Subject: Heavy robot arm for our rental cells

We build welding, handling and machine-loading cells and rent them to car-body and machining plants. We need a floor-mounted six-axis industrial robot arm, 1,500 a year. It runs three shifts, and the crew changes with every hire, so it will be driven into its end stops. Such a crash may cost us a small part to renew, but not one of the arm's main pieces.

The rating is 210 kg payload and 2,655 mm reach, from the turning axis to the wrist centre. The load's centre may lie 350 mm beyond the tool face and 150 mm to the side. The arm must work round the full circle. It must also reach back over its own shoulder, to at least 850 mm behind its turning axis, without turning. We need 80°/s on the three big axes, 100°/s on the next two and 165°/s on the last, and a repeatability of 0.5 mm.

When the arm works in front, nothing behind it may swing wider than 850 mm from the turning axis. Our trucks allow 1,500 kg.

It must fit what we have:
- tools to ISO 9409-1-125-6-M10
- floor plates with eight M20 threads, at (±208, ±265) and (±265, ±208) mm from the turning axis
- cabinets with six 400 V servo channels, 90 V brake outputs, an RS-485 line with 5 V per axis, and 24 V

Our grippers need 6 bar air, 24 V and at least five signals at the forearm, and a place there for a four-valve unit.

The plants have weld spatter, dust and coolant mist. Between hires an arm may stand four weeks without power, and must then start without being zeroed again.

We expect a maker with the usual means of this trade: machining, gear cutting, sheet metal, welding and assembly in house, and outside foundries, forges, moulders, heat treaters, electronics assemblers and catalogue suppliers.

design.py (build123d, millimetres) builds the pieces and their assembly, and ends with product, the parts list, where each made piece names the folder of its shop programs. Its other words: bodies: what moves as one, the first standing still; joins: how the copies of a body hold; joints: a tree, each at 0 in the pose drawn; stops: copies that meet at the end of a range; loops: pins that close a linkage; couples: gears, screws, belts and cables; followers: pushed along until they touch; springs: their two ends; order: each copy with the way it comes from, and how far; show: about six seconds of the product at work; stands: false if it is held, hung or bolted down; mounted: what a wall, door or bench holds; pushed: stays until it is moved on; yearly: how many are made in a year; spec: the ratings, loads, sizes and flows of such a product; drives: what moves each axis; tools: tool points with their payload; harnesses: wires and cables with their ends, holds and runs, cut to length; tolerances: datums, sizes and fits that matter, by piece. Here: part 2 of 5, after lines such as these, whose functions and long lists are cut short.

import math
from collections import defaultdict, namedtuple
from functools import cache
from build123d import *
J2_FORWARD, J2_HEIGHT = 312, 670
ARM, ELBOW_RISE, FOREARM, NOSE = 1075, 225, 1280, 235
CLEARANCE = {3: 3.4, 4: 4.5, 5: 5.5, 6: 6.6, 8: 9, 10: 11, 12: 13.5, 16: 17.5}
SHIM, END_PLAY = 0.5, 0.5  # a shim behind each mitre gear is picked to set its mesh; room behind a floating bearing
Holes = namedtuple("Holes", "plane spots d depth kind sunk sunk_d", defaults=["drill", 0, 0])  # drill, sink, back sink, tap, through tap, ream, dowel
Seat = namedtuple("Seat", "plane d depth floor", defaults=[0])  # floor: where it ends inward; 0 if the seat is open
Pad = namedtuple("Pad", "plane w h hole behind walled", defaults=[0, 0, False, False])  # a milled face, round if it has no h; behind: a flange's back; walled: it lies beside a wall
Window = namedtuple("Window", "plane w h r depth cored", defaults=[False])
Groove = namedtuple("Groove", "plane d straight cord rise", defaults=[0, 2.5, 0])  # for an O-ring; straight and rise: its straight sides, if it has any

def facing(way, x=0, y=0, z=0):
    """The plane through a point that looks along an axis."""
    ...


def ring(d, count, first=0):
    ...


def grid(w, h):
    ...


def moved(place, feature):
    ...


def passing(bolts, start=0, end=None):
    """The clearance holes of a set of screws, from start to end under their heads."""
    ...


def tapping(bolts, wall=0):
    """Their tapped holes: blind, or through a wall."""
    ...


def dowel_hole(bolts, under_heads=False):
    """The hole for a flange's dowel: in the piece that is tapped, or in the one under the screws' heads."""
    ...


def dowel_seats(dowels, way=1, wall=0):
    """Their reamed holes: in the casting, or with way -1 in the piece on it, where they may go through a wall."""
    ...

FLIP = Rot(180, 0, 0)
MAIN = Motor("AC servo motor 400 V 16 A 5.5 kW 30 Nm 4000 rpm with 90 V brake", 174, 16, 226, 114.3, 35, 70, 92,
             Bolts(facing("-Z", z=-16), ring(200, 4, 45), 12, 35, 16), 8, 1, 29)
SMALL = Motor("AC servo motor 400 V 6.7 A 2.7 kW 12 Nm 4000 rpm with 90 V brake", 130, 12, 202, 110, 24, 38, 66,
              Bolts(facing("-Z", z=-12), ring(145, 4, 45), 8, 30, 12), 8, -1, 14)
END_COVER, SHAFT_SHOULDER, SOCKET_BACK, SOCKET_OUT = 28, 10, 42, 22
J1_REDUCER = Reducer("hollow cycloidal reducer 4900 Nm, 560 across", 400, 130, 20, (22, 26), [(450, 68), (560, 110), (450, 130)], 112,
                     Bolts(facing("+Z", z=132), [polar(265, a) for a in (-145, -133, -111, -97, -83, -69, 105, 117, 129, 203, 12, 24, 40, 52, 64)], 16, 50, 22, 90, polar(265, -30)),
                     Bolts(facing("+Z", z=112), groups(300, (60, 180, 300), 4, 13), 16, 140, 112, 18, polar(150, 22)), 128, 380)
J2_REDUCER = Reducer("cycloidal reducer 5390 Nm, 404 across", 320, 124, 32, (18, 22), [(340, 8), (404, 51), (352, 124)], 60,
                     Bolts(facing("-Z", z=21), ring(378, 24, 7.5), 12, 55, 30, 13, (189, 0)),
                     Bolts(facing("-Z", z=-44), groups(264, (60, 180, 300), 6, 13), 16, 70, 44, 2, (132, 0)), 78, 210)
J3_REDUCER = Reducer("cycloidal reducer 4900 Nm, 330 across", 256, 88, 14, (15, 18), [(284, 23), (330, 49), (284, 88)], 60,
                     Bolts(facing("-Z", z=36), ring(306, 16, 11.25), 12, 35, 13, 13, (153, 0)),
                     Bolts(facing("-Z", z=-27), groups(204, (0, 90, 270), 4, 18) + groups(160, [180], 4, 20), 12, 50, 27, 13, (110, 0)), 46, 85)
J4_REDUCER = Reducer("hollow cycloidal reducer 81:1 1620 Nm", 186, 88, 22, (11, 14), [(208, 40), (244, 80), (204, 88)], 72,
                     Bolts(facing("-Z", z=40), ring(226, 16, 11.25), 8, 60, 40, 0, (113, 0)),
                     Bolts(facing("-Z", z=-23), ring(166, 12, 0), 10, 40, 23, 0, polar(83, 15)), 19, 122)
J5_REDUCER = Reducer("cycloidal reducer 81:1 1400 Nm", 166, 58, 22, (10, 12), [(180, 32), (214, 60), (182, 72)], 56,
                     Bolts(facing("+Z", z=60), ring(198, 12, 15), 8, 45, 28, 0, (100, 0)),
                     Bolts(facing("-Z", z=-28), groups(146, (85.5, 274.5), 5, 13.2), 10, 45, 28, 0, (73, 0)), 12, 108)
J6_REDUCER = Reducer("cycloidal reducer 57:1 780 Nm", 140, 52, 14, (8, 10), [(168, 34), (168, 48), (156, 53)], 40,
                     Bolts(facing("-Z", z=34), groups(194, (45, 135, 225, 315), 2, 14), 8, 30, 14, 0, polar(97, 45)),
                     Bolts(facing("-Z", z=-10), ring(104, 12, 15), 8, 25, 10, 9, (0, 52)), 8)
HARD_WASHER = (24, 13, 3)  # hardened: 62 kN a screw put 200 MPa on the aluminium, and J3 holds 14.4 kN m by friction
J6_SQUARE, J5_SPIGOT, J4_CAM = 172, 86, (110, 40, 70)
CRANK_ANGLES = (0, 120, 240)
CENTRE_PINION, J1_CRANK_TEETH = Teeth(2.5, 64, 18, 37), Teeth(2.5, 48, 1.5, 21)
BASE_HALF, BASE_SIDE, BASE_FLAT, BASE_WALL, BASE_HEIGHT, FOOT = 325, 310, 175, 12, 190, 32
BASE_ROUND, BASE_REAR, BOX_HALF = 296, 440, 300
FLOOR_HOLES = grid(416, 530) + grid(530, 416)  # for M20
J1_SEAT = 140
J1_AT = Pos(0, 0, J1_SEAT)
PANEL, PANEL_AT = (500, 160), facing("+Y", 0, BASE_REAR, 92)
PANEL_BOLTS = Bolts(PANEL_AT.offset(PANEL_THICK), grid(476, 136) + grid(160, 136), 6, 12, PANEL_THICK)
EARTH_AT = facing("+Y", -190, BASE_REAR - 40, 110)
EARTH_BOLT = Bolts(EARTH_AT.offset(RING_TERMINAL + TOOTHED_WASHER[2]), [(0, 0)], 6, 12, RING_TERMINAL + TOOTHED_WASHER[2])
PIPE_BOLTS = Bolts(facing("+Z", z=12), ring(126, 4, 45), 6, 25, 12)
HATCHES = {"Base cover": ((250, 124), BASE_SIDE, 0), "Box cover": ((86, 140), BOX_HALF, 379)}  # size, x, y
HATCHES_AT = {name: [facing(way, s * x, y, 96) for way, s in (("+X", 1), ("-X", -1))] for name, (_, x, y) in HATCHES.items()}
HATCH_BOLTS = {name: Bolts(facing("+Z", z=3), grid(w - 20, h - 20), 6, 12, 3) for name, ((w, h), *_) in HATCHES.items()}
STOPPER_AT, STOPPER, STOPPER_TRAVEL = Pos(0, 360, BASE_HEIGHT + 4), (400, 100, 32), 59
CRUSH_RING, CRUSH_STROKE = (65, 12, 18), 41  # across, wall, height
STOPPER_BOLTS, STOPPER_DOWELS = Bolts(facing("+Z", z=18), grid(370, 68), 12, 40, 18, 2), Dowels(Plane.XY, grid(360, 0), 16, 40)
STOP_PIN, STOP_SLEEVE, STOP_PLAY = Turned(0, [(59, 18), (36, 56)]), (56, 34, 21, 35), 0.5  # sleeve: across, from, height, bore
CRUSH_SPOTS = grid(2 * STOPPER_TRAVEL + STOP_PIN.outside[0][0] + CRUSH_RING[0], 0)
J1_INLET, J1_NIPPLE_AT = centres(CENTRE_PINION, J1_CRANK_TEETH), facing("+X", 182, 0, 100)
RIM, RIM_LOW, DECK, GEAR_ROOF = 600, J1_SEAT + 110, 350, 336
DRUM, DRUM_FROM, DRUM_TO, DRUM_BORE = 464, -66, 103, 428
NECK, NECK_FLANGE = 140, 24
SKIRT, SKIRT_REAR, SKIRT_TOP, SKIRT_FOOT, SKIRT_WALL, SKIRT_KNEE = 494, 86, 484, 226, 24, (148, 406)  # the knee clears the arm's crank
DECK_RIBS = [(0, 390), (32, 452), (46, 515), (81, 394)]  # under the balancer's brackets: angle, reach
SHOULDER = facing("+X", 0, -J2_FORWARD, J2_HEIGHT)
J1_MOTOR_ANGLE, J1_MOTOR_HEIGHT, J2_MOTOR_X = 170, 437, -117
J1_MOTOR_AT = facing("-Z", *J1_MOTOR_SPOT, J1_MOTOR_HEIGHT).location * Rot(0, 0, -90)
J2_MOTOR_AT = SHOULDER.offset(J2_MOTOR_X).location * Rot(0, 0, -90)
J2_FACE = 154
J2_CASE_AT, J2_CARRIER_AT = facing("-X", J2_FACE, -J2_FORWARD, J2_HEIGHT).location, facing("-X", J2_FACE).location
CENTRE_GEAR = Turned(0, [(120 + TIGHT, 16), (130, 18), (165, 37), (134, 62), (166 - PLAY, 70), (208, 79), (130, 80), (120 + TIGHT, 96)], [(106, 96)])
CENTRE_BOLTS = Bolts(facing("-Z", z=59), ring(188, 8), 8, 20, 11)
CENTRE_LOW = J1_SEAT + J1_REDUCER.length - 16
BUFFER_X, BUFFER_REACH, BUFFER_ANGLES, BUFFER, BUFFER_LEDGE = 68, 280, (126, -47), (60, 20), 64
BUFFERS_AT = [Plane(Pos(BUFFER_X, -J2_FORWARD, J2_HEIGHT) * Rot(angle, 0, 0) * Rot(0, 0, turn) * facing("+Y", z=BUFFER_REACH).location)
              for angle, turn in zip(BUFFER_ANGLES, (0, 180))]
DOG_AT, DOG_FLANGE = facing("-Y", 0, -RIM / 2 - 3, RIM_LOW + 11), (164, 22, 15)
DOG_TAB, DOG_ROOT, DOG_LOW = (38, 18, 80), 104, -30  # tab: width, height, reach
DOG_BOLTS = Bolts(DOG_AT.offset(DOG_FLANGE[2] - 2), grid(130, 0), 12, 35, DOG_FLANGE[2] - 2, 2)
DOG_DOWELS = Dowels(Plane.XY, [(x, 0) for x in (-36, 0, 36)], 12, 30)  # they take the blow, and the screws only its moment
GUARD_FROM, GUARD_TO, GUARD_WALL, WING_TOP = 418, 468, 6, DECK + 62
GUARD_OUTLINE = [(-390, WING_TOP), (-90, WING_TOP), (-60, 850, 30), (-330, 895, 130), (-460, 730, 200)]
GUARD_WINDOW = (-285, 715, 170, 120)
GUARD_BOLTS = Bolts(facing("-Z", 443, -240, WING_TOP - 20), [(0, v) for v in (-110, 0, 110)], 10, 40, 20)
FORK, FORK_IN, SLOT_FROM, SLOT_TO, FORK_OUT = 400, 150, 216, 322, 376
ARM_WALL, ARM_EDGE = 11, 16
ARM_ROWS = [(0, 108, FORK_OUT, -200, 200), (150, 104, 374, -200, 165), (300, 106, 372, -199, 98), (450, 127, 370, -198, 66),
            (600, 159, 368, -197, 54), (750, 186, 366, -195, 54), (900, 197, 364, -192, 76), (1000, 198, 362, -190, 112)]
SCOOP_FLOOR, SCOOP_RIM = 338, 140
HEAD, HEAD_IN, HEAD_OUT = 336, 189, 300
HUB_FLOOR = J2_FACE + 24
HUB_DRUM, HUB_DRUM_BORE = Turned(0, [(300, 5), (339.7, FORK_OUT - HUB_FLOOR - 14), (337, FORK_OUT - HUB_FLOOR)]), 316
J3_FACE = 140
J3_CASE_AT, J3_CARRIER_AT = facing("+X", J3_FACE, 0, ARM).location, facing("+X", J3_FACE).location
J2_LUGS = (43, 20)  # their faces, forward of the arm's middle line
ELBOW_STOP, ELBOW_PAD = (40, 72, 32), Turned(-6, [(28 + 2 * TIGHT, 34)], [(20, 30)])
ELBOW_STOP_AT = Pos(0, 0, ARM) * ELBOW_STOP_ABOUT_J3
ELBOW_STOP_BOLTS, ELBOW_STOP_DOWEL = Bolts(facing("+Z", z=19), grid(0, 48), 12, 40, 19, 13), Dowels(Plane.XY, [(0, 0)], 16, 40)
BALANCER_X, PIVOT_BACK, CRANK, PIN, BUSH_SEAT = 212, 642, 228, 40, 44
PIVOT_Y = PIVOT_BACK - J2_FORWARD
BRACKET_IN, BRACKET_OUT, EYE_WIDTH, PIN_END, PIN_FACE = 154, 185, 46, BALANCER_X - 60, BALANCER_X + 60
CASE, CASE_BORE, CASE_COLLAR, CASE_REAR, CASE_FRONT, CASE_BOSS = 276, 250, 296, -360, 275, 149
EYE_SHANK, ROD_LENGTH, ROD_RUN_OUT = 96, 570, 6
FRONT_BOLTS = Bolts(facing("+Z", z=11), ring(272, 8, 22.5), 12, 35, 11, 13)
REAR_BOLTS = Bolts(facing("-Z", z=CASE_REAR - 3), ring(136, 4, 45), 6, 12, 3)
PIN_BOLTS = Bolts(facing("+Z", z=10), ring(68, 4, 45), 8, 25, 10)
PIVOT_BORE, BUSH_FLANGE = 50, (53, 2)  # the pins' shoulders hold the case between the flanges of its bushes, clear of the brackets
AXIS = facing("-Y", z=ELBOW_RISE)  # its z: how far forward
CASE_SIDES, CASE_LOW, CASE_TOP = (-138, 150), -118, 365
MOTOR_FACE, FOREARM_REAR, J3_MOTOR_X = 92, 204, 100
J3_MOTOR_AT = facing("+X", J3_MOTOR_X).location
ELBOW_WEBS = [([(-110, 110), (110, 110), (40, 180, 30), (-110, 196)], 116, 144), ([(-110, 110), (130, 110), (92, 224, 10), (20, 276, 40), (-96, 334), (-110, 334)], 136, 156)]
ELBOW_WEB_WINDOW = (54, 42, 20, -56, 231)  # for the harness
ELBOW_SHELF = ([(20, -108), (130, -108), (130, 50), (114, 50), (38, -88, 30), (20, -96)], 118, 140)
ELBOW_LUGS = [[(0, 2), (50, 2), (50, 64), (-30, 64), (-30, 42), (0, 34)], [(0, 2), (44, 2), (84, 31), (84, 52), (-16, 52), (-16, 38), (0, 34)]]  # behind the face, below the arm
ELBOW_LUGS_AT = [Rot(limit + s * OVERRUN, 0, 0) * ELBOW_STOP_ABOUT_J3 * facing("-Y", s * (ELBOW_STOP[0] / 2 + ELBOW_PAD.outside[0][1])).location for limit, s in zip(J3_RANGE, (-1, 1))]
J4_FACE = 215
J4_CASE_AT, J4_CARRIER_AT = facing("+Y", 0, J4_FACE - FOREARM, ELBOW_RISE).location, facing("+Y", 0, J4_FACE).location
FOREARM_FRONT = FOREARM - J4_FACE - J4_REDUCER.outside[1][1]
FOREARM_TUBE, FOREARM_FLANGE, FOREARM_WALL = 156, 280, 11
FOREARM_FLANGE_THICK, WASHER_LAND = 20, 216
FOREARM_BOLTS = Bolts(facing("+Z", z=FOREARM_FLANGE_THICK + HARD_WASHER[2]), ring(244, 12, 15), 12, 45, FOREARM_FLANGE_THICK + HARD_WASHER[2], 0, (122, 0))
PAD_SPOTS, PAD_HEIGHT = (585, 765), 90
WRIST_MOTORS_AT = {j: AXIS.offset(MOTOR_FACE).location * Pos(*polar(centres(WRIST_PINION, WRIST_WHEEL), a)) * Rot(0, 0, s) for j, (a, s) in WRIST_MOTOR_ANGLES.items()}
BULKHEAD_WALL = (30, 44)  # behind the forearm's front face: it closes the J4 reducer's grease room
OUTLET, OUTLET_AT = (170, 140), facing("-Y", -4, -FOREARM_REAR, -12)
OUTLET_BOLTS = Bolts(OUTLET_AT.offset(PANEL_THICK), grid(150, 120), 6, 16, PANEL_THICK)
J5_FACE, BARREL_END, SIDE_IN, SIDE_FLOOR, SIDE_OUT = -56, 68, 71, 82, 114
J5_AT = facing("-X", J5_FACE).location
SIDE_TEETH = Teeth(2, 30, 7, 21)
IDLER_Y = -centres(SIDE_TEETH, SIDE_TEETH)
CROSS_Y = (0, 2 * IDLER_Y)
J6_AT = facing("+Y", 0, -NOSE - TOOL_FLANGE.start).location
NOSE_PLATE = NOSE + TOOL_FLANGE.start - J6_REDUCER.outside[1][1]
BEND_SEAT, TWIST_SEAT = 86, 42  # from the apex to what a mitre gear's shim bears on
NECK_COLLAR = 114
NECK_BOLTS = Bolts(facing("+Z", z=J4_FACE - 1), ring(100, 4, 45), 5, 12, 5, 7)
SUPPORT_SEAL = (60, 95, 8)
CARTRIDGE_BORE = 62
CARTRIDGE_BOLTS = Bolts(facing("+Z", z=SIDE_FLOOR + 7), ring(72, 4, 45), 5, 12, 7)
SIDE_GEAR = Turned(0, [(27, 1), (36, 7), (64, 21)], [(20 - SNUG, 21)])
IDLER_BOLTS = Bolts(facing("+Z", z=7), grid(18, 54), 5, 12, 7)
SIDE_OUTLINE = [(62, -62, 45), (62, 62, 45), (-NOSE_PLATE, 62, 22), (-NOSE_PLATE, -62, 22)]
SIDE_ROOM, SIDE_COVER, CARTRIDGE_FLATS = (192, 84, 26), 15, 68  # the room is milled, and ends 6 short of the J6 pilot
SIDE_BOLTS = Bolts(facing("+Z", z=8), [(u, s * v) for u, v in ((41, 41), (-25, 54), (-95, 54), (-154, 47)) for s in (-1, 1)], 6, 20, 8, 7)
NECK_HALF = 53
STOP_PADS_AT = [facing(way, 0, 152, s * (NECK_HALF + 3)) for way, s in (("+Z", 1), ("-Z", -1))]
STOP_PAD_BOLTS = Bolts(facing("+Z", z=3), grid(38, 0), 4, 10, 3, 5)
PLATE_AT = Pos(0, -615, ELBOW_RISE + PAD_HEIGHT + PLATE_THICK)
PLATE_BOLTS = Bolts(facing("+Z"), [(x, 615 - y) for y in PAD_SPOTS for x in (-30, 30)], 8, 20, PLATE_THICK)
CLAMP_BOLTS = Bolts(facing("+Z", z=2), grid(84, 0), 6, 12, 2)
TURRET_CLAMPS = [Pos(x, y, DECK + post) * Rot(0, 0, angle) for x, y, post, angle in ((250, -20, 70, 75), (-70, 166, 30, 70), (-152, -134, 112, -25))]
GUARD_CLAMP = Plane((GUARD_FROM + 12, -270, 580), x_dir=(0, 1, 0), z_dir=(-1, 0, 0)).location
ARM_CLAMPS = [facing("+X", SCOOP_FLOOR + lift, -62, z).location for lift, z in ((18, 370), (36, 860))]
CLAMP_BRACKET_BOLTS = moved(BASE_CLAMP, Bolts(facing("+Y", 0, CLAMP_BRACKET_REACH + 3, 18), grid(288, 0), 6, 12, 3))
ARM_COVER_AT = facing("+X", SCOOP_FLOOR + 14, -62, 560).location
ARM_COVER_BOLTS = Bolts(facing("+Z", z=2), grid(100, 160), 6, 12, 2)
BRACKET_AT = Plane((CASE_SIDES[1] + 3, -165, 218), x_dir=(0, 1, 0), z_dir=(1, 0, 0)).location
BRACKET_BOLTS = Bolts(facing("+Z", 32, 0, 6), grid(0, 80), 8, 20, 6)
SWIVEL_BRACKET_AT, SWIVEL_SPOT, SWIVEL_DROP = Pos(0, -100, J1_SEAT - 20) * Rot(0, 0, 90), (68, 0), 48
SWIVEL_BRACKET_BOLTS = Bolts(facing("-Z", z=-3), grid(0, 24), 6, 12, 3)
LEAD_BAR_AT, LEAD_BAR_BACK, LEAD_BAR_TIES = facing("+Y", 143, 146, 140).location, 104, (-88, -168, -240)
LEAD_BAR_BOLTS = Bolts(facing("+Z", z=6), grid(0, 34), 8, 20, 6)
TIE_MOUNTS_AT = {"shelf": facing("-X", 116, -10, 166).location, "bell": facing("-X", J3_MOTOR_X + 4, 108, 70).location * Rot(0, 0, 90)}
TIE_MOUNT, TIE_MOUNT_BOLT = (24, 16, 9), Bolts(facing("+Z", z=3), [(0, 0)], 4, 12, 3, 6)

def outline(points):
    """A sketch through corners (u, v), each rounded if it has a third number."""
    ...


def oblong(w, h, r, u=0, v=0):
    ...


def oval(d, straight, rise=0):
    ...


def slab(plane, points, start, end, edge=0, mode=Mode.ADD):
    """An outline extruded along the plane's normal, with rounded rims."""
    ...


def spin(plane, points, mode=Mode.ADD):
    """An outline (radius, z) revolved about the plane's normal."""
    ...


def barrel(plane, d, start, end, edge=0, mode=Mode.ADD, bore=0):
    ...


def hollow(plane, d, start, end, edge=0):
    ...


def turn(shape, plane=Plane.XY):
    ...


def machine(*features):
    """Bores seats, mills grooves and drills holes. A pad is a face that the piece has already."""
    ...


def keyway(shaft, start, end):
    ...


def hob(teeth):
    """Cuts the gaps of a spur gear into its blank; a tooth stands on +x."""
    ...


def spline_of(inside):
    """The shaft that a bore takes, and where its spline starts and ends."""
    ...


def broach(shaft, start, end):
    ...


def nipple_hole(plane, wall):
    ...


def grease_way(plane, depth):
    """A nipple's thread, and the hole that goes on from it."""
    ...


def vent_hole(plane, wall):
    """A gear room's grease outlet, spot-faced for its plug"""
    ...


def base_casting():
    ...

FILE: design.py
BASE_CUTS = {
    "SOLE": Pad(facing("-Z", 0, (BASE_REAR - BASE_HALF) / 2).rotated((0, 0, 90)), BASE_REAR + BASE_HALF, 2 * BASE_SIDE),
    "STOPPER PAD": Pad(Plane(STOPPER_AT), *STOPPER[:2]),
    "STOPPER SCREWS": tapping(moved(STOPPER_AT, STOPPER_BOLTS)),
    "STOPPER DOWELS": dowel_seats(moved(STOPPER_AT, STOPPER_DOWELS)),
    "GREASE INLET": Holes(Plane(J1_AT), [(J1_INLET, 0)], 10, J1_SEAT - J1_NIPPLE_AT.origin.Z + 4, "sink"),
    "EARTH FACE": Holes(EARTH_AT.offset(2), [(0, 0)], 28, 2, "sink"),  # left bare
    "EARTH SCREW": tapping(EARTH_BOLT),
    **{f"{name.upper()} {k + 1} SCREWS": tapping(moved(side.location, HATCH_BOLTS[name]), BASE_WALL) for name in HATCHES for k, side in enumerate(HATCHES_AT[name])},
    "FLOOR BOLTS": Holes(facing("+Z", z=FOOT), FLOOR_HOLES, 24, FOOT, "drill", 2, 42),
    "CARRIER SEAT": Seat(facing("+Z", z=J1_SEAT + 6), J1_REDUCER.carrier, 6, 96),
    "CARRIER SCREWS": tapping(moved(J1_AT, J1_REDUCER.carrier_bolts)),
    "CARRIER DOWEL": dowel_hole(moved(J1_AT, J1_REDUCER.carrier_bolts)),
    "PIPE SCREWS": tapping(moved(J1_AT, PIPE_BOLTS)),
    "PANEL FACE": Pad(PANEL_AT, *PANEL),
    "PANEL SCREWS": tapping(PANEL_BOLTS),
    **{f"FORKLIFT BRACKET {way}": Holes(facing(way, s * BASE_SIDE, 0, 96), grid(280, 70), 12, BASE_WALL, "through tap") for way, s in (("+X", 1), ("-X", -1))},
}
BASE_BRACKET_THREADS = [tapping(CLAMP_BRACKET_BOLTS), tapping(moved(SWIVEL_BRACKET_AT, SWIVEL_BRACKET_BOLTS))]
J1_GREASE_WAY = grease_way(J1_NIPPLE_AT, J1_NIPPLE_AT.origin.X - J1_INLET)


def make_base():
    with BuildPart() as base:
        add(base_casting())
        machine(*BASE_CUTS.values(), *BASE_BRACKET_THREADS, *J1_GREASE_WAY)
    return base.part


STOP_TRACK, STOP_SLOTS = STOP_PIN.outside[0][1] + STOP_PLAY, (2 * CRUSH_SPOTS[1][0], 2 * (STOPPER_TRAVEL + CRUSH_STROKE))


@cache
def stop_housing_casting():
    (length, width, height), foot = STOPPER, STOPPER_BOLTS.grip + STOPPER_BOLTS.sunk
    half = [(length / 2, 0), (length / 2, foot, 3), (length / 2 - 32, foot, 3), (length / 2 - 36, height, 6)]
    with BuildPart() as housing:
        slab(facing("-Y"), half + [(-u, *rest) for u, *rest in half[::-1]], -width / 2, width / 2)
        for (d, top), straight in zip(STOP_PIN.outside, STOP_SLOTS):
            extrude(oval(d - 6, straight), top - 3, dir=(0, 0, 1), mode=Mode.SUBTRACT)
    return housing.part


STOP_HOUSING_CUTS = {"SOLE": Pad(facing("-Z"), *STOPPER[:2]), "SCREWS": passing(STOPPER_BOLTS), "DOWELS": dowel_seats(STOPPER_DOWELS, -1, STOPPER_BOLTS.grip + STOPPER_BOLTS.sunk),
                     **{name: Window(facing("-Z", z=low), d + STOP_PLAY + straight, d + STOP_PLAY, (d + STOP_PLAY) / 2, high - low) for name, (d, _), straight, low, high
                        in zip(("TRACK", "SLOT"), STOP_PIN.outside, STOP_SLOTS, (0, STOP_TRACK), (STOP_TRACK, STOPPER[2] + 0.5))},
                     **{f"RING POCKET {k}": Seat(facing("-Z", *spot), CRUSH_RING[0] + STOP_PLAY, STOP_TRACK, 1) for k, spot in enumerate(CRUSH_SPOTS, 1)}}


def make_stop_housing():
    with BuildPart() as housing:
        add(stop_housing_casting())
        machine(*STOP_HOUSING_CUTS.values())
    return housing.part


@cache
def j1_dog_casting():
    (length, height, thick), (width, depth, reach) = DOG_FLANGE, DOG_TAB
    flange = [(DOG_ROOT / 2 + 2, DOG_LOW, 4), (DOG_ROOT / 2 + 18, -height / 2, 8), (length / 2, -height / 2, 4), (length / 2, height / 2, 4)]
    tab = [(DOG_ROOT / 2, thick - 1), (width / 2, reach - 30, 20), (width / 2, reach, 3)]
    with BuildPart() as dog:
        for plane, half, end in ((Plane.XY, flange, thick), (facing("-Y", y=DOG_LOW + depth), tab, depth)):
            slab(plane, half + [(-u, *rest) for u, *rest in half[::-1]], 0, end)
    return dog.part


J1_DOG_CUTS = {"BACK": Pad(facing("-Z", y=-10), DOG_FLANGE[0], 44), "DOWELS": dowel_seats(DOG_DOWELS, -1, DOG_FLANGE[2]),
               "SCREWS": passing(moved(DOG_AT.location.inverse(), DOG_BOLTS))}


def make_j1_dog():
    with BuildPart() as dog:
        add(j1_dog_casting())
        machine(*J1_DOG_CUTS.values())
    return dog.part


def motor_neck(place, length):
    """A round neck with a square flange for a large motor."""
    barrel(Plane(place), NECK, 5, length)
    slab(Plane(place), oblong(MAIN.square, MAIN.square, 16), 0, NECK_FLANGE)


PIVOTS_AT = [facing(way, BALANCER_X + s * BRACKET_OUT, PIVOT_Y, J2_HEIGHT) for way, s in (("+X", 1), ("-X", -1))]
J1_BOLTS = moved(J1_AT, J1_REDUCER.case_bolts)


def skirt(inset, low):
    """The flared foot of the pedestal, or the room in it."""
    foot, top, knee = SKIRT_FOOT - 1.8 * inset, SKIRT_TOP - 2 * inset, [v - 0.7 * inset for v in SKIRT_KNEE]
    with BuildPart() as part:
        slab(facing("-Y"), [(-foot, low), (foot, low), (foot, DECK + 14), (*knee, 20), (DRUM_TO - 8, top), (DRUM_FROM + 8 - inset, top), (-foot, DECK + 14)], SKIRT_REAR + inset, 270, 5)
        barrel(Plane.XY, SKIRT - 2 * inset, low - 1, top + 1, mode=Mode.INTERSECT)
    return part.part


@cache
def turret_casting():
    low = RIM_LOW
    with BuildPart() as throat:  # the pedestal's room, up to the drum
        slab(facing("+X"), [(-114, 400), (-114, 515, 5), (-280, 515), (-280, 416, 6), (-210, 400)], DRUM_FROM + 26, DRUM_TO - 27)
        hollow(SHOULDER, DRUM + 6, DRUM_FROM, DRUM_TO)
    with BuildPart() as pocket:  # of a screw's head
        slab(Plane.XY, oblong(60, 32, 15, 14), 2, J1_BOLTS.sunk)
    with BuildPart() as turret:
        spin(Plane.XY, [(0, low), (RIM / 2, low, 3), (RIM / 2, low + 18, 4), (286, low + 20, 6), (278, low + 52, 12), (246, low + 62, 12), (240, DECK, 12),
                        (94, DECK, 6), (90, DECK + 20, 6), (0, DECK + 20)])
        slab(DOG_AT, oblong(*DOG_FLANGE[:2], 3), -34, 0)
        slab(facing("+X"), [(-224, low + 60), (-90, low + 60), (-90, 640), (-470, 512), (-340, 412, 80), (-224, 384)], DRUM_FROM + 2, DRUM_TO - 3, 12)  # pedestal
        barrel(SHOULDER, DRUM, DRUM_FROM, DRUM_TO - 2, 5)
        barrel(SHOULDER, J2_REDUCER.outside[1][0], DRUM_TO - 10, DRUM_TO)
        for seat in BUFFERS_AT:
            slab(Plane(seat.location * facing("+X").location), [(-33, 0, 2), (62, 0), (62, -110), (-33, -26, 8)], -BUFFER_LEDGE / 2, BUFFER_LEDGE / 2, 1.5)  # ledge of a buffer
        slab(Plane.XY, [(150, -190), (300, -190, 20), (398, -60, 30), (398, 400, 20), (26, 400, 20), (26, 200), (170, 100)], DECK - 22, DECK - 2, 5)  # rear deck
        for angle, reach in DECK_RIBS:
            slab(Plane(Rot(0, 0, angle) * facing("-Y").location), [(236, low + 10), (296, low + 10), (reach, DECK - 34, 8), (reach, DECK - 20), (236, DECK - 20)], -11, 11)
        slab(facing("-Y"), [(225, DECK - 24), (330, DECK - 24, 40), (392, WING_TOP - 20, 24), (GUARD_TO, WING_TOP - 20), (GUARD_TO, WING_TOP), (382, WING_TOP, 40),
                            (320, DECK - 4, 20), (225, DECK - 4)], 60, 330)  # wing
        slab(Plane.XY, oblong(GUARD_TO - GUARD_FROM + 8, 300, 8, (GUARD_TO + GUARD_FROM) / 2 - 4, -240), WING_TOP - 20, WING_TOP)
        slab(facing("+X"), [(-392, DECK - 4, 12), (-300, DECK - 26), (-160, DECK - 26), (-215, 400), (-330, 462, 20), (-400, 476, 12)], 132, 308, 8)  # block under the fork
        slab(Plane.XY, [(-200, 90), (-300, 100, 15), (-300, 190, 15), (-130, 190)], DECK - 22, DECK - 2, 5)  # lifting ears
        slab(Plane.XY, [(-130, -180), (-262, -204, 18), (-296, -60, 18), (-215, -40)], DECK - 22, DECK - 2, 5)
        for side in PIVOTS_AT:  # balancer brackets
            s = side.z_dir.X
            slab(facing("+X", side.origin.X - s * 17.5), [(PIVOT_Y - (330 if s > 0 else 230), DECK - 10), (PIVOT_Y + 66, DECK - 10), (PIVOT_Y + 56, J2_HEIGHT), (PIVOT_Y - 44, J2_HEIGHT + 38)], -12, 12, 6)
            barrel(side, 124, BRACKET_IN - BRACKET_OUT, 0, 4)
        for clamp in TURRET_CLAMPS:
            slab(Plane(clamp), oblong(108, 40, 8), DECK - 8 - clamp.position.Z, 0)
        slab(facing("+X"), [(-380, DECK + 8, 8), (-150, DECK + 4), (-150, 384), (-218, 386), (-334, 449), (-387, 460, 8)], 144, 296, 5, Mode.SUBTRACT)
        add(skirt(0, low + 52))
        hollow(SHOULDER, DRUM_BORE, DRUM_FROM - 30, -16, 20)
        spin(SHOULDER, [(0, 2), (DRUM_BORE / 2, 2, 12), (DRUM_BORE / 2, 62, 12), (0, 62)], Mode.SUBTRACT)
        add([skirt(SKIRT_WALL, DECK), throat.part], mode=Mode.SUBTRACT)
        for x, _ in grid(140, 0):  # core holes
            hollow(facing("-Y", x, 0, DECK + 42), 40, SKIRT_REAR, SKIRT_REAR + SKIRT_WALL + 10)
        motor_neck(J2_MOTOR_AT, -J2_MOTOR_X - 10)
        motor_neck(J1_MOTOR_AT, J1_MOTOR_HEIGHT - low - 50)
        hollow(Plane(J2_MOTOR_AT), 104, 0, 10 - J2_MOTOR_X)
        spin(Plane(J1_MOTOR_AT), [(0, 0), (52, 0), (52, 66, 10), (36, 84, 10), (36, 140), (0, 140)], Mode.SUBTRACT)
        spin(Plane.XY, [(0, low + 22), (227, low + 22), (227, GEAR_ROOF, 4), (0, GEAR_ROOF)], Mode.SUBTRACT)
        hollow(Plane.XY, 106, GEAR_ROOF - 1, DECK + 21)
        add([Plane(J1_BOLTS.plane.from_local_coords(spot), x_dir=(*spot, 0)).location * pocket.part for spot in J1_BOLTS.spots], mode=Mode.SUBTRACT)
    return turret.part


def motor_cuts(name, place, motor, floor, wall=0, bolts=None):
    face = Plane(place * FLIP)
    return {f"{name} MOTOR FACE": Pad(face, motor.square, motor.square),
            f"{name} MOTOR PILOT": Seat(face, motor.pilot, 6, floor),
            f"{name} MOTOR SCREWS": tapping(bolts or moved(place, motor.bolts), wall)}


TURRET_CUTS = {
    "J1 FACE": Pad(facing("-Z", z=RIM_LOW), RIM + 20, hole=440),
    "J1 PILOT": Seat(facing("-Z", z=RIM_LOW), J1_REDUCER.outside[2][0], 22),
    "CENTRE BEARING": Seat(facing("-Z", z=GEAR_ROOF), 150, CENTRE_LOW + 96 + END_PLAY - GEAR_ROOF, 100),
    "BEARING RELIEF": Seat(facing("-Z", z=CENTRE_LOW + 96 + END_PLAY), 138, 3, 100),
    "PIPE SEAL": Seat(facing("+Z", z=DECK + 20), 120, 12, 100),
    "J1 SCREWS": Holes(facing("-Z", z=RIM_LOW), [(x, -y) for x, y in J1_BOLTS.spots], CLEARANCE[16], J1_BOLTS.grip + 2),
    "J1 SCREW SEATS": Holes(J1_BOLTS.plane.offset(2), J1_BOLTS.spots, 26, 2, "back sink"),
    "J1 DOWEL": dowel_hole(J1_BOLTS, True),
    "J1 VENT": vent_hole(facing("+Z", -128, 168, DECK), DECK - GEAR_ROOF),
    "J2 VENT": vent_hole(facing("-X", -16, -J2_FORWARD, J2_HEIGHT - 160), 18),
    "J2 FACE": Pad(SHOULDER.offset(DRUM_TO), J2_REDUCER.outside[1][0], hole=340),
    "J2 PILOT": Seat(SHOULDER.offset(DRUM_TO), J2_REDUCER.outside[2][0], DRUM_TO - 62),
    "J2 SCREWS": tapping(moved(J2_CASE_AT, J2_REDUCER.case_bolts)),
    "J2 DOWEL": dowel_hole(moved(J2_CASE_AT, J2_REDUCER.case_bolts)),
    **motor_cuts("J1", J1_MOTOR_AT, MAIN, 100, NECK_FLANGE),
    **motor_cuts("J2", J2_MOTOR_AT, MAIN, 100, NECK_FLANGE),
    **{f"PIVOT {k + 1} {name}": cut for k, side in enumerate(PIVOTS_AT) for name, cut in
       (("FACE", Pad(side, 124)), ("BORE", Seat(side, PIVOT_BORE, BRACKET_OUT - BRACKET_IN)), ("SCREWS", tapping(moved(side.location, PIN_BOLTS))))},
    **{f"CLAMP {k + 1} SCREWS": tapping(moved(clamp, CLAMP_BOLTS)) for k, clamp in enumerate(TURRET_CLAMPS)},
    "GUARD SCREWS": passing(GUARD_BOLTS),
    "DOG PAD": Pad(DOG_AT, *DOG_FLANGE[:2]),
    "DOG SCREWS": tapping(DOG_BOLTS),
    "DOG DOWELS": dowel_seats(moved(DOG_AT.location, DOG_DOWELS)),
}
BUFFER_STUDS = [Holes(seat, [(0, 0)], 12, 24, "tap") for seat in BUFFERS_AT]


def make_turret():
    with BuildPart() as turret:
        add(turret_casting())
        machine(*TURRET_CUTS.values(), *BUFFER_STUDS)
    return turret.part


def beam(rows, wall):
    sections = [Plane.XY.offset(z) * outline(oblong(x1 - x0 - 2 * wall, y1 - y0 - 2 * wall, ARM_EDGE - wall / 2, (x0 + x1) / 2, (y0 + y1) / 2))
                for z, x0, x1, y0, y1 in rows]
    with BuildPart() as part:
        loft(sections)
    return part.part


def scoop(wall):
    """The side steps in under the crest, where the cables run."""
    floor = SCOOP_FLOOR - wall
    slab(facing("-Y"), [(floor, 1100), (floor, 310 - wall / 2, 90), (420 - wall, 150 - wall / 2), (500, 150), (500, 1100)], -300, SCOOP_RIM + wall, 28 + wall, Mode.SUBTRACT)


CRANK_AT, HEAD_AT = facing("+X", PIN_FACE, CRANK), facing("+X", z=ARM)
J3_NIPPLE_AT = HEAD_AT.offset(278)
STAY_BOSS_AT, MARK_PADS = facing("-X", 141, -116, 540), [(-176, 160, 90), (72, -171, 23)]  # pads for the zero marks: y, z, angle


@cache
def lower_arm_casting():
    across, rim = facing("+X"), FORK / 2
    with BuildPart() as room:
        add(beam(ARM_ROWS[1:-1], ARM_WALL))
        scoop(ARM_WALL)
        hollow(across, 372, 0, 400)
        hollow(across, DRUM + 16 + 2 * ARM_WALL, 0, FORK_IN + 14, 10)
        hollow(HEAD_AT, HEAD + 30, 0, 400)
    with BuildPart() as arm:
        add(beam(ARM_ROWS, 0))
        scoop(0)
        slab(across, [(-230, 905), (-192, 925), (-110, 975), (170, 975), (170, 1100), (-230, 1100)], 0, 400, mode=Mode.SUBTRACT)  # the beam's crest
        slab(facing("-Y"), [(390, 910), (390, 1000), (HEAD_OUT - 14, 1000)], -200, 200, mode=Mode.SUBTRACT)
        slab(across, oblong(110, 50, 4, 115, 975), HEAD_OUT, 400, mode=Mode.SUBTRACT)  # its blunt rear corner
        revolve(outline([(108, 0), (FORK_OUT, 0), (FORK_OUT, rim, ARM_EDGE), (108, rim, ARM_EDGE)]), Axis((0, 0, 0), (-1, 0, 0)), 180)
        spin(HEAD_AT, [(0, HEAD_IN), (HEAD / 2, HEAD_IN), (HEAD / 2 - 3, HEAD_OUT, 14), (0, HEAD_OUT)])
        slab(Plane(Rot(J2_LUGS[0], 0, 0) * across.location), [(0, 236), (0, 340, 10), (40, 340, 10), (100, 236)], 25, 190, 8)  # front stop lug
        slab(Plane(Rot(J2_LUGS[1], 0, 0) * across.location), [(0, 230), (0, 316, 10), (-36, 316, 10), (-64, 226)], 34, 130, 4)  # rear stop lug
        for start, end in ((PIN_END, BALANCER_X - 25), (BALANCER_X + 25, PIN_FACE)):  # cheeks of the rod's eye
            slab(across, [(120, -118), (CRANK + 22, -48), (CRANK + 38, 36), (110, 190)], start + 1, end - 1, 5)
            barrel(CRANK_AT.offset(-PIN_FACE), 108, start, end, 4)
        hollow(across, DRUM + 16, -20, FORK_IN, 8)  # room for the shoulder drum
        slab(across, [(-210, 44), (-210, -210), (210, -210), (118, -122), (0, 0)], SLOT_FROM, SLOT_TO, mode=Mode.SUBTRACT)  # the fork
        slab(CRANK_AT.offset(-PIN_FACE), [(-120, -130), (70, -130), (70, 170), (-30, 170), (-48, 66), (-90, 50)], BALANCER_X - 25, BALANCER_X + 25, mode=Mode.SUBTRACT)
        hollow(CRANK_AT, 100, 0, 110)
        spin(across, [(0, HUB_FLOOR), (152, HUB_FLOOR), (156, HUB_FLOOR - 4), (174, HUB_FLOOR - 4, 5), (174, SLOT_TO + 20), (0, SLOT_TO + 20)], Mode.SUBTRACT)
        add(room.part, mode=Mode.SUBTRACT)
        slab(Plane.XY, oblong(110, 130, 16, 270, -40), 120, 210, mode=Mode.SUBTRACT)  # core window
        hollow(facing("+Y", 265, 0, 720), 70, 0, 100)  # core hole
        hollow(HEAD_AT, 274, HEAD_IN - 20, 260, 4)
        hollow(HEAD_AT, 290, 274, 420, 12)
        barrel(J3_NIPPLE_AT, 40, -8, 0)
        barrel(STAY_BOSS_AT, 34, -20, 0, 3)  # for a transport stay
        for y, z, angle in MARK_PADS:
            slab(Plane(facing("+X", FORK_OUT, y, z).location * Rot(0, 0, angle)), oblong(48, 20, 6), -12, 4, 2)
        slab(Plane(ELBOW_STOP_AT), oblong(ELBOW_STOP[0] + 4, ELBOW_STOP[1] + 4, 8), -34, 0)
        slab(Plane(ELBOW_STOP_AT), oblong(160, 24, 8), -33, -12, 4)  # its rib, inside
        for clamp in ARM_CLAMPS:
            slab(Plane(clamp), oblong(108, 40, 8), SCOOP_FLOOR - 4 - clamp.position.X, 0)
        for spot in ARM_COVER_BOLTS.spots:
            barrel(Plane(ARM_COVER_AT * Pos(*spot)), 26, -18, 0)
    return arm.part

LOWER_ARM_CUTS = {
    "CARRIER SEAT": Seat(facing("-X", FORK_IN), J2_REDUCER.carrier, J2_FACE - FORK_IN, 1),
    "REDUCER RELIEF": Pad(facing("-X", FORK_IN), J2_REDUCER.outside[1][0] + 8),
    "STOP PAD": Pad(Plane(ELBOW_STOP_AT), 84),
    "STOP DOWEL": dowel_seats(moved(ELBOW_STOP_AT, ELBOW_STOP_DOWEL)),
    "STOP SCREWS": tapping(moved(ELBOW_STOP_AT, ELBOW_STOP_BOLTS)),
    "STAY THREAD": Holes(STAY_BOSS_AT, [(0, 0)], 10, 20, "through tap"),
    "J3 FACE": Pad(facing("-X", HEAD_IN, 0, ARM), HEAD, hole=270),
    "J3 PILOT": Seat(facing("-X", HEAD_IN, 0, ARM), J3_REDUCER.outside[2][0], 40, 270),
    "J3 SCREWS": tapping(moved(J3_CASE_AT, J3_REDUCER.case_bolts)),
    "J3 DOWEL": dowel_hole(moved(J3_CASE_AT, J3_REDUCER.case_bolts)),
    "HUB FLOOR": Pad(facing("+X", HUB_FLOOR), 304),
    "HUB BORE": Seat(facing("+X", FORK_OUT), 340, FORK_OUT - SLOT_TO - 20),
    "CARRIER SCREWS": passing(moved(J2_CARRIER_AT, J2_REDUCER.carrier_bolts), 20),
    "CARRIER DOWEL": dowel_hole(moved(J2_CARRIER_AT, J2_REDUCER.carrier_bolts), True),
    "GREASE WAY": Holes(facing("+X", HUB_FLOOR), [(0, 0)], 9, 24),
    "PIN FACE": Pad(CRANK_AT, 92),
    "PIN BORE": Seat(CRANK_AT, PIN, PIN_FACE - PIN_END),
    "PIN SCREWS": tapping(moved(CRANK_AT.location, PIN_BOLTS)),
    "J3 NIPPLE": nipple_hole(J3_NIPPLE_AT, 18),
    **{f"CLAMP {k + 1} SCREWS": tapping(moved(clamp, CLAMP_BOLTS)) for k, clamp in enumerate(ARM_CLAMPS)},
    "COVER SCREWS": tapping(moved(ARM_COVER_AT, ARM_COVER_BOLTS)),
}


def make_lower_arm():
    with BuildPart() as arm:
        add(lower_arm_casting())
        machine(*LOWER_ARM_CUTS.values())
    return arm.part


HUB_DRUM_AT = facing("+X", HUB_FLOOR).location
HUB_DRUM_CUTS = {"CARRIER SCREWS": passing(moved(HUB_DRUM_AT.inverse() * J2_CARRIER_AT, J2_REDUCER.carrier_bolts), 0, 20),
                 "J2 NIPPLE": nipple_hole(facing("-Z"), 30), "O-RING": Groove(facing("-Z"), 22.5)}


@cache
def hub_drum_casting():
    with BuildPart() as drum:
        turn(HUB_DRUM)
        hollow(Plane.XY, HUB_DRUM_BORE, 22, 300, 8)
        barrel(Plane.XY, 64, 10, HUB_DRUM_CUTS["J2 NIPPLE"].depth, 4)
        for angle in CRANK_ANGLES:  # ribs between the groups of screws
            slab(Plane(Rot(0, 0, angle) * facing("-Y").location), [(24, 12), (164, 12), (164, 110), (110, 42, 80), (24, 28)], -6, 6, 3)
    return drum.part


def make_hub_drum():
    """Clamps the inner cheek to the reducer, and fills the fork."""
    with BuildPart() as drum:
        add(hub_drum_casting())
        machine(*HUB_DRUM_CUTS.values())
    return drum.part


@cache
def cable_guard_casting():
    across = facing("+X")
    with BuildPart() as guard:
        slab(across, GUARD_OUTLINE, GUARD_FROM, GUARD_TO)
        fillet(guard.edges().group_by(Axis.X)[-1].filter_by(lambda e: e.center().Z > WING_TOP + 1), 14)
        with BuildSketch(across.offset(GUARD_FROM)):
            add(outline(GUARD_OUTLINE))
            offset(amount=-GUARD_WALL - 1)
            with Locations((0, WING_TOP)):
                Rectangle(1000, 60, mode=Mode.SUBTRACT)
        extrude(amount=GUARD_TO - GUARD_FROM - GUARD_WALL, dir=(1, 0, 0), mode=Mode.SUBTRACT)
        fillet(guard.edges(Select.LAST).group_by(Axis.X)[-1], 7)
        slab(across, oblong(*GUARD_WINDOW[2:], 20, *GUARD_WINDOW[:2]), GUARD_FROM, GUARD_TO, mode=Mode.SUBTRACT)
        slab(Plane(GUARD_CLAMP), oblong(108, 24, 8), -34, 0)
    return guard.part


CABLE_GUARD_CUTS = {"SOLE": Pad(facing("-Z", (GUARD_FROM + GUARD_TO) / 2, -240, WING_TOP), GUARD_TO - GUARD_FROM, 310),
                    "FOOT SCREWS": tapping(GUARD_BOLTS), "CLAMP SCREWS": tapping(moved(GUARD_CLAMP, CLAMP_BOLTS))}
GUARD_HOLES = Holes(facing("+X", GUARD_TO, -170, 802), grid(0, 44), 14, GUARD_WALL)  # for a user's cable clamp


def make_cable_guard():
    with BuildPart() as guard:
        add(cable_guard_casting())
        machine(*CABLE_GUARD_CUTS.values(), GUARD_HOLES)
    return guard.part


@cache
def balancer_case_casting():
    r, bore = CASE / 2, CASE_BORE / 2
    with BuildPart() as case:
        spin(Plane.XY, [(0, CASE_REAR), (80, CASE_REAR), (84, CASE_REAR + 5), (r, CASE_REAR + 5, 40), (r, CASE_FRONT - 56, 20), (CASE_COLLAR / 2, CASE_FRONT - 40, 10),
                        (CASE_COLLAR / 2, CASE_FRONT), (0, CASE_FRONT)])
        barrel(facing("+X"), 96, -CASE_BOSS, CASE_BOSS, 3)
        spin(Plane.XY, [(0, CASE_REAR), (50, CASE_REAR), (50, CASE_REAR + 19), (bore + 1, CASE_REAR + 19, 28), (bore + 1, CASE_FRONT - 10), (0, CASE_FRONT - 10)], Mode.SUBTRACT)
    return case.part


BALANCER_CASE_CUTS = {
    "FRONT FACE": Pad(facing("+Z", z=CASE_FRONT), CASE_COLLAR, hole=240),
    "FRONT PILOT": Seat(facing("+Z", z=CASE_FRONT), CASE_BORE, 10),
    "FRONT SCREWS": tapping(moved(Pos(0, 0, CASE_FRONT), FRONT_BOLTS)),
    "REAR FACE": Pad(facing("-Z", z=CASE_REAR), 160, hole=96),
    "REAR SCREWS": tapping(REAR_BOLTS),
    "JACK THREADS": Holes(facing("-Z", z=CASE_REAR), ring(128, 2), 16, 19, "through tap"),  # two bolts here take the springs' load off the pins
    **{f"PIVOT {way} {name}": cut for way, s in (("+X", 1), ("-X", -1)) for name, cut in
       (("FACE", Pad(facing(way, s * CASE_BOSS), 96)), ("BORE", Seat(facing(way, s * CASE_BOSS), BUSH_SEAT, 26)))},
}
PIVOT_NIPPLES = [nipple_hole(facing("+Y", s * (CASE_BOSS - 9), 48), 27) for s in (1, -1)]


def make_balancer_case():
    with BuildPart() as case:
        add(balancer_case_casting())
        machine(*BALANCER_CASE_CUTS.values(), *PIVOT_NIPPLES)
    return case.part


@cache
def rod_eye_casting():
    with BuildPart() as eye:
        barrel(facing("+X"), 84, -EYE_WIDTH / 2, EYE_WIDTH / 2, 3)
        slab(Plane.XY, oblong(EYE_WIDTH - 2, 62, 10), -EYE_SHANK, -24)
    return eye.part


ROD_EYE_CUTS = {"FIRST SIDE": Pad(facing("-X", -EYE_WIDTH / 2), 84), "SECOND SIDE": Pad(facing("+X", EYE_WIDTH / 2), 84),
                "BUSH SEAT": Seat(facing("+X", EYE_WIDTH / 2), BUSH_SEAT, EYE_WIDTH), "SHANK END": Pad(facing("-Z", z=-EYE_SHANK), EYE_WIDTH, 62),
                "ROD THREAD": Holes(facing("-Z", z=-EYE_SHANK), [(0, 0)], 24, 40, "tap", ROD_RUN_OUT + 3, 25),
                "SET SCREW": Holes(facing("+X", EYE_WIDTH / 2 - 1, 0, 22 - EYE_SHANK), [(0, 0)], 6, 13, "tap")}
EYE_NIPPLE = nipple_hole(facing("+Y", 0, 42), 21)


def make_rod_eye():
    with BuildPart() as eye:
        add(rod_eye_casting())
        machine(*ROD_EYE_CUTS.values(), EYE_NIPPLE)
    return eye.part


def outer_three(place):
    """A wrist motor's screws: the one toward the forearm's axis can't be reached, and is left out."""
    bolts = moved(place, SMALL.bolts)
    away = lambda spot: math.hypot(*tuple(AXIS.to_local_coords(bolts.plane.from_local_coords(spot)))[:2])
    return bolts._replace(spots=sorted(bolts.spots, key=away)[1:])


GEAR_NIPPLE_AT = facing("-X", CASE_SIDES[0] - 3, -140, 225)
SIDE_PADS, TOP_PAD = [facing("-X", CASE_SIDES[0] - 4, -148, z) for z in (-40, 50)], facing("+Z", 30, -148, CASE_TOP + 8)
BREATHER_AT = facing("+Z", 30, -140, CASE_TOP + 4)
EQUIPMENT_THREADS = [*[Holes(pad, grid(44, 0), 8, 16, "through tap") for pad in SIDE_PADS], Holes(TOP_PAD, grid(100, 50), 8, 12, "tap"), Holes(BREATHER_AT, [(0, 0)], 12, 16, "through tap"),
                     tapping(moved(LEAD_BAR_AT, LEAD_BAR_BOLTS)), *[tapping(moved(place, TIE_MOUNT_BOLT)) for place in TIE_MOUNTS_AT.values()]]


@cache
def elbow_housing_casting():
    (left, right), front = CASE_SIDES, facing("-Y")
    middle, width = (left + right) / 2, right - left
    with BuildPart() as housing:
        slab(front, oblong(width, CASE_TOP - CASE_LOW, 28, middle, (CASE_TOP + CASE_LOW) / 2), MOTOR_FACE + 4, FOREARM_REAR - 4, 8)  # gear case
        barrel(AXIS, FOREARM_FLANGE - 8, FOREARM_REAR - 20, FOREARM_REAR)
        slab(OUTLET_AT, oblong(*OUTLET, 8), -8, 0)
        spin(facing("+X"), [(0, J3_MOTOR_X + 4), (138, J3_MOTOR_X + 4, 14), (176, 134, 14), (178, 160), (0, 160)])  # J3 bell
        slab(Plane(J3_MOTOR_AT), oblong(MAIN.square + 24, MAIN.square, 16, -12), 0, 8)
        for web in ELBOW_WEBS:
            slab(facing("+X"), *web, 4)
        slab(Plane.XY, *ELBOW_SHELF, 5)
        for face, s, lug in zip(ELBOW_LUGS_AT, (-1, 1), ELBOW_LUGS):  # stop lugs
            slab(Plane(face), [(s * u, v) for u, v in lug], -16, 50, 2)
        for place in WRIST_MOTORS_AT.values():
            slab(Plane(place), oblong(SMALL.square, SMALL.square, 14), 0, 16)
        slab(Plane(BRACKET_AT), oblong(44, 110, 8, 32), -22, 0)
        slab(Plane(LEAD_BAR_AT), oblong(22, 60, 8), -56, 0)
        for boss in (GEAR_NIPPLE_AT, BREATHER_AT):
            barrel(boss, 30, -8, 0)
        for pad in SIDE_PADS:  # for a user's equipment
            slab(pad, oblong(76, 28, 13), -8, 0)
        for x, _ in grid(100, 0):
            slab(TOP_PAD, oblong(28, 78, 13, x), -12, 0)
        hollow(facing("+X"), 285, J3_FACE + 6, 170)
        slab(facing("+X"), oblong(*ELBOW_WEB_WINDOW), 130, 158, mode=Mode.SUBTRACT)
        slab(front, [(left + 12, 100, 7), (-14, 100, 7), (6, 146, 12), (112, 146, 12), (112, CASE_TOP - 12, 7), (left + 12, CASE_TOP - 12, 7)],
             MOTOR_FACE + 20, FOREARM_REAR - 34, 2, Mode.SUBTRACT)  # gear room
        slab(front, [(left + 12, -105, 18), (90, -105, 18), (90, 122, 18), (16, 122, 12), (0, 87, 12), (left + 12, 87, 18)], MOTOR_FACE + 20, FOREARM_REAR - 20, 6, Mode.SUBTRACT)  # connector room
        slab(OUTLET_AT, oblong(124, 104, 12), -30, 0, mode=Mode.SUBTRACT)
        slab(front, oblong(150, 140, 12, 4, 10), MOTOR_FACE, MOTOR_FACE + 30, mode=Mode.SUBTRACT)  # cable way
        for place in WRIST_MOTORS_AT.values():
            hollow(Plane(place), 76, 0, 22)
            threads = tapping(outer_three(place))
            for spot in threads.spots:  # bosses keep the threads out of the grease
                barrel(Plane(threads.plane.location * Pos(*spot)), 22, -28, -10, 3)
        hollow(Plane(J3_MOTOR_AT), 76, 0, 50)
    return housing.part


ELBOW_HOUSING_CUTS = {
    "FOREARM FACE": Pad(AXIS.offset(FOREARM_REAR), FOREARM_FLANGE - 8, hole=140),
    "FOREARM PILOT": Seat(AXIS.offset(FOREARM_REAR), 150, 8, 134),
    "WHEEL WAY": Seat(AXIS.offset(FOREARM_REAR - 8), 140, 26),
    "J6 SHAFT BEARING": Seat(AXIS.offset(MOTOR_FACE + 20), 47, 9 + END_PLAY, 1),
    "BEARING RELIEF": Holes(AXIS.offset(MOTOR_FACE + 11 - END_PLAY), [(0, 0)], 40, 1, "sink"),
    "FOREARM SCREWS": tapping(moved(AXIS.offset(FOREARM_REAR).location, FOREARM_BOLTS)),
    "FOREARM DOWEL": dowel_hole(moved(AXIS.offset(FOREARM_REAR).location, FOREARM_BOLTS)),
    "OUTLET FACE": Pad(OUTLET_AT, *OUTLET),
    "OUTLET SCREWS": tapping(OUTLET_BOLTS),
    **{name: cut for j, place in WRIST_MOTORS_AT.items() for name, cut in motor_cuts(j, place, SMALL, 72, 0, outer_three(place)).items()},
    **{f"{j} MOTOR FACE": Pad(Plane(place * FLIP), 172.5) for j, place in WRIST_MOTORS_AT.items()},
    "J6 MOTOR FACE": Pad(Plane(WRIST_MOTORS_AT["J6"] * FLIP), SMALL.square, SMALL.square, walled=True),
    "REDUCER RELIEF": Seat(facing("+X", 160), 292, 156 - J3_FACE, 72),
    "CARRIER SEAT": Seat(facing("+X", J3_FACE + 4), J3_REDUCER.carrier, 4, 72),
    "BRACKET SCREWS": tapping(moved(BRACKET_AT, BRACKET_BOLTS)),
    **motor_cuts("J3", J3_MOTOR_AT, MAIN, 72) | {"J3 MOTOR FACE": Pad(Plane(J3_MOTOR_AT * FLIP), MAIN.square - 4)},
    "CARRIER SCREWS": Holes(facing("+X", J3_FACE), J3_REDUCER.carrier_bolts.spots, CLEARANCE[12], J3_FACE - J3_MOTOR_X),
    "CARRIER SCREW SEATS": Holes(facing("-X", J3_MOTOR_X), J3_REDUCER.carrier_bolts.spots, HARD_WASHER[0] + 1, J3_REDUCER.carrier_bolts.sunk + HARD_WASHER[2], "sink"),
    "CARRIER DOWEL": dowel_hole(moved(J3_CARRIER_AT, J3_REDUCER.carrier_bolts), True),
    "NIPPLE": nipple_hole(GEAR_NIPPLE_AT, 15),
    "VENT": vent_hole(facing("-X", CASE_SIDES[0], -140, 135), 12),
}


def make_elbow_housing():
    with BuildPart() as housing:
        add(elbow_housing_casting())
        machine(*ELBOW_HOUSING_CUTS.values(), *EQUIPMENT_THREADS)
    return housing.part


FOREARM_AT, FOREARM_LENGTH = AXIS.offset(FOREARM_REAR).location, FOREARM_FRONT - FOREARM_REAR
FOREARM_PADS = [facing("+Y", 0, PAD_HEIGHT, spot - FOREARM_REAR) for spot in PAD_SPOTS]
J4_NIPPLE_AT = facing("+Y", 0, J4_REDUCER.outside[1][0] / 2, FOREARM_LENGTH - 20)


@cache
def forearm_casting():
    r, end, bell = FOREARM_TUBE / 2, FOREARM_LENGTH, J4_REDUCER.outside[1][0] / 2
    bore = r - FOREARM_WALL
    with BuildPart() as forearm:
        spin(Plane.XY, [(0, 0), (FOREARM_FLANGE / 2, 0), (FOREARM_FLANGE / 2, FOREARM_FLANGE_THICK), (WASHER_LAND / 2, FOREARM_FLANGE_THICK),
                        (WASHER_LAND / 2, FOREARM_FLANGE_THICK + 3), (100, FOREARM_FLANGE_THICK + 6, 8), (88, 60, 60), (r + 1, 130, 200), (r, end - 140, 150), (92, end - 70, 80),
                        (bell, end - 34, 10), (bell, end), (0, end)])
        for pad in FOREARM_PADS:
            slab(pad, oblong(90, 30, 14), -40, 0)
        spin(Plane.XY, [(0, 0), (bore, 0), (bore, end - 136, 150), (80, end - 64, 80), (97, end - 34, 10), (97, end), (0, end)], Mode.SUBTRACT)
        barrel(Plane.XY, 200, end - BULKHEAD_WALL[1], end - BULKHEAD_WALL[0], bore=82)
    return forearm.part


FOREARM_CUTS = {
    "REAR FACE": Pad(facing("-Z"), FOREARM_FLANGE, hole=130),
    "REAR PILOT": Seat(facing("-Z"), 150, 24, 130),
    "O-RING": Groove(facing("-Z"), 210),
    "FLANGE SCREWS": Holes(facing("-Z"), FOREARM_BOLTS.spots, CLEARANCE[12], FOREARM_FLANGE_THICK),
    "WASHER LAND": Pad(facing("+Z", z=FOREARM_FLANGE_THICK), FOREARM_FLANGE, hole=WASHER_LAND, behind=True),
    "FLANGE DOWEL": dowel_hole(FOREARM_BOLTS, True),
    "FRONT FACE": Pad(facing("+Z", z=FOREARM_LENGTH), J4_REDUCER.outside[1][0], hole=190),
    "FRONT PILOT": Seat(facing("+Z", z=FOREARM_LENGTH), J4_REDUCER.outside[2][0], 10, 190),
    "SHAFT SEAL": Seat(facing("+Z", z=FOREARM_LENGTH - BULKHEAD_WALL[0]), 95, 10, 80),
    "J4 NIPPLE": nipple_hole(J4_NIPPLE_AT, 26),
    "REDUCER SCREWS": tapping(moved(FOREARM_AT.inverse() * J4_CASE_AT, J4_REDUCER.case_bolts)),
    "REDUCER DOWEL": dowel_hole(moved(FOREARM_AT.inverse() * J4_CASE_AT, J4_REDUCER.case_bolts)),
    **{f"PAD {k + 1}": Pad(pad, 90, 30) for k, pad in enumerate(FOREARM_PADS)},
    "PAD SCREWS": tapping(moved(FOREARM_AT.inverse() * PLATE_AT, PLATE_BOLTS)),
}


def make_forearm():
    with BuildPart() as forearm:
        add(forearm_casting())
        machine(*FOREARM_CUTS.values())
    return forearm.part


@cache
def wrist_body_casting():
    back, across = facing("+Y"), facing("+X")
    with BuildPart() as body:
        spin(back, [(0, 160), (50, 160), (71, J4_FACE - 23, 4), (102, J4_FACE - 23, 3), (102, J4_FACE), (0, J4_FACE)])
        slab(back, oblong(108, 2 * NECK_HALF, 26, 2), 0, J4_FACE - 20)  # neck
        spin(across, [(0, J5_FACE), (86, J5_FACE), (86, J5_FACE + 28, 3), (60, J5_FACE + 28, 3), (60, BARREL_END, 4), (0, BARREL_END)])
        for pad in STOP_PADS_AT:
            slab(pad, oblong(58, 24, 6), -12, 0)
        hollow(across, 88, J5_FACE + 10, BARREL_END + 1, 1)
        hollow(back, 89, 0, 150)
        hollow(back, 79, 150, J4_FACE)
    return body.part


WRIST_BODY_CUTS = {
    "J4 FACE": Pad(facing("+Y", y=J4_FACE), 204, hole=76),
    "SLEEVE COLLAR": Seat(facing("+Y", y=J4_FACE), NECK_COLLAR, 6, 78),
    "SLEEVE SCREWS": tapping(moved(facing("+Y").location, NECK_BOLTS)),
    "SLEEVE SEAT": Seat(facing("+Y", y=J4_FACE - 6), 86, J4_FACE - 156),
    "J4 SCREWS": Holes(facing("+Y", y=J4_FACE), J4_REDUCER.carrier_bolts.spots, CLEARANCE[10], 23),
    "J4 DOWEL": dowel_hole(moved(J4_CARRIER_AT, J4_REDUCER.carrier_bolts), True),
    "J5 FACE": Pad(Plane(J5_AT), 172, hole=76),
    "J5 PILOT": Seat(Plane(J5_AT), J5_SPIGOT, 14),
    "J5 SCREWS": Holes(Plane(J5_AT), J5_REDUCER.carrier_bolts.spots, CLEARANCE[10], 28),
    "J5 DOWEL": dowel_hole(moved(J5_AT, J5_REDUCER.carrier_bolts), True),
    "SUPPORT BEARING": Seat(facing("+X", BARREL_END), SUPPORT_SEAL[1], BARREL_END - TWIST_SEAT, 86),
    "J5 VENT": vent_hole(facing("-Y", 16, -60), 17),
    **{f"STOP {k + 1} SCREWS": tapping(moved(pad.location, STOP_PAD_BOLTS)) for k, pad in enumerate(STOP_PADS_AT)},
}


def make_wrist_body():
    with BuildPart() as body:
        add(wrist_body_casting())
        machine(*WRIST_BODY_CUTS.values())
    return body.part


BEND_CHEEK = J5_FACE - J5_REDUCER.outside[0][1]
J6_NIPPLE = nipple_hole(facing("+Z", 20, CROSS_Y[1], 42), 11)


def side_room(plane, start, end, edge=0):
    """As cored, 3 inside the milled room."""
    length, width, corner = SIDE_ROOM
    slab(plane, oblong(length - 6, width - 6, corner - 3, IDLER_Y), start, end, edge, Mode.SUBTRACT)


@cache
def bend_housing_casting():
    across, cross, front = facing("+X"), facing("+X", 0, CROSS_Y[1]), facing("-Y")
    with BuildPart() as housing:
        barrel(across, 216, BEND_CHEEK, J5_FACE - 3, 3)
        slab(across, [(-20, -104), (-20, 104), (-110, 78, 120), (4 - NOSE_PLATE, 78), (4 - NOSE_PLATE, -78), (-110, -78, 120)], BEND_CHEEK + 3, J5_FACE - 5, 4)
        slab(front, oblong(SIDE_OUT - BEND_CHEEK - 4, 176, 28, (SIDE_OUT + BEND_CHEEK) / 2), NOSE_PLATE - 20, NOSE_PLATE)
        slab(across, SIDE_OUTLINE, SIDE_IN, SIDE_OUT)  # side gear case
        spin(cross, [(0, -40), (14, -40, 6), (40, -13, 20), (40, SIDE_IN + 4), (0, SIDE_IN + 4)])  # mitre box
        barrel(front, 76, -CROSS_Y[1], NOSE_PLATE - 10)
        barrel(J6_NIPPLE.plane, 18, -8, 0)
        side_room(across, SIDE_FLOOR + 3, SIDE_OUT)
        spin(cross, [(0, -32), (9, -32), (32, -9, 12), (32, TWIST_SEAT), (0, TWIST_SEAT)], Mode.SUBTRACT)
        hollow(front, 60, -CROSS_Y[1], NOSE_PLATE)
    return housing.part


BEND_HOUSING_CUTS = {
    "J5 FACE": Pad(facing("-X", BEND_CHEEK), 216, hole=170),
    "J5 PILOT": Seat(facing("-X", BEND_CHEEK), J5_REDUCER.outside[0][0], 29),
    "J5 SCREWS": tapping(moved(J5_AT, J5_REDUCER.case_bolts)),
    "J5 DOWEL": dowel_hole(moved(J5_AT, J5_REDUCER.case_bolts)),
    "COVER FACE": Pad(facing("+X", SIDE_OUT, -53), 232, 126),
    "GEAR ROOM": Window(facing("+X", SIDE_OUT, IDLER_Y), *SIDE_ROOM, SIDE_OUT - SIDE_FLOOR, True),
    **{f"CARTRIDGE {k + 1} {name}": cut for k, y in enumerate(CROSS_Y) for name, cut in (
        ("SEAT", Seat(facing("+X", SIDE_FLOOR, y), CARTRIDGE_BORE, SIDE_FLOOR - (TWIST_SEAT if y else SIDE_IN))),
        ("SCREWS", tapping(moved(facing("+X", 0, y).location, CARTRIDGE_BOLTS))))},
    "IDLER PIN": Holes(facing("+X", SIDE_FLOOR, IDLER_Y), [(0, 0)], 16, SIDE_FLOOR - SIDE_IN, "ream"),
    "IDLER SCREWS": tapping(moved(facing("+X", SIDE_FLOOR, IDLER_Y).location, IDLER_BOLTS)),
    "COVER SCREWS": tapping(moved(facing("+X", SIDE_OUT).location, SIDE_BOLTS)),
    "J6 FACE": Pad(facing("-Y", (SIDE_OUT + BEND_CHEEK) / 2, -NOSE_PLATE), SIDE_OUT - BEND_CHEEK, 176),
    "J6 PILOT": Seat(facing("-Y", 0, -NOSE_PLATE), J6_REDUCER.outside[2][0], 6, 56),
    "J6 SCREWS": tapping(moved(J6_AT, J6_REDUCER.case_bolts)),
    "J6 DOWEL": dowel_hole(moved(J6_AT, J6_REDUCER.case_bolts)),
}


def make_bend_housing():
    with BuildPart() as housing:
        add(bend_housing_casting())
        machine(*BEND_HOUSING_CUTS.values(), J6_NIPPLE)
    return housing.part


# ================================================================ gears, shafts and other turned pieces
def turned_piece(shape, cuts=None, teeth=(), key=None, splined=False):
    with BuildPart() as piece:
        turn(shape)
        machine(*(cuts or {}).values())
        for row in teeth:
            hob(row)
        if key:
            keyway(*key)
        if splined:
            broach(*spline_of(shape.inside))
    return piece.part


MAIN_KEYWAY, SMALL_KEYWAY = (MAIN.shaft, SHAFT_SHOULDER, 62), (SMALL.shaft, SHAFT_SHOULDER, 38)
SIDE_KEYWAY = (20, SIDE_GEAR.start, SIDE_TEETH.end)
CENTRE_GEAR_CUTS = {"WHEEL SCREWS": Holes(facing("+Z", z=79), CENTRE_BOLTS.spots, CENTRE_BOLTS.m, 9, "through tap")}
CENTRE_RING_CUTS = {"SCREWS": passing(CENTRE_BOLTS)}


def make_centre_gear():
    return turned_piece(CENTRE_GEAR, CENTRE_GEAR_CUTS, [CENTRE_PINION])
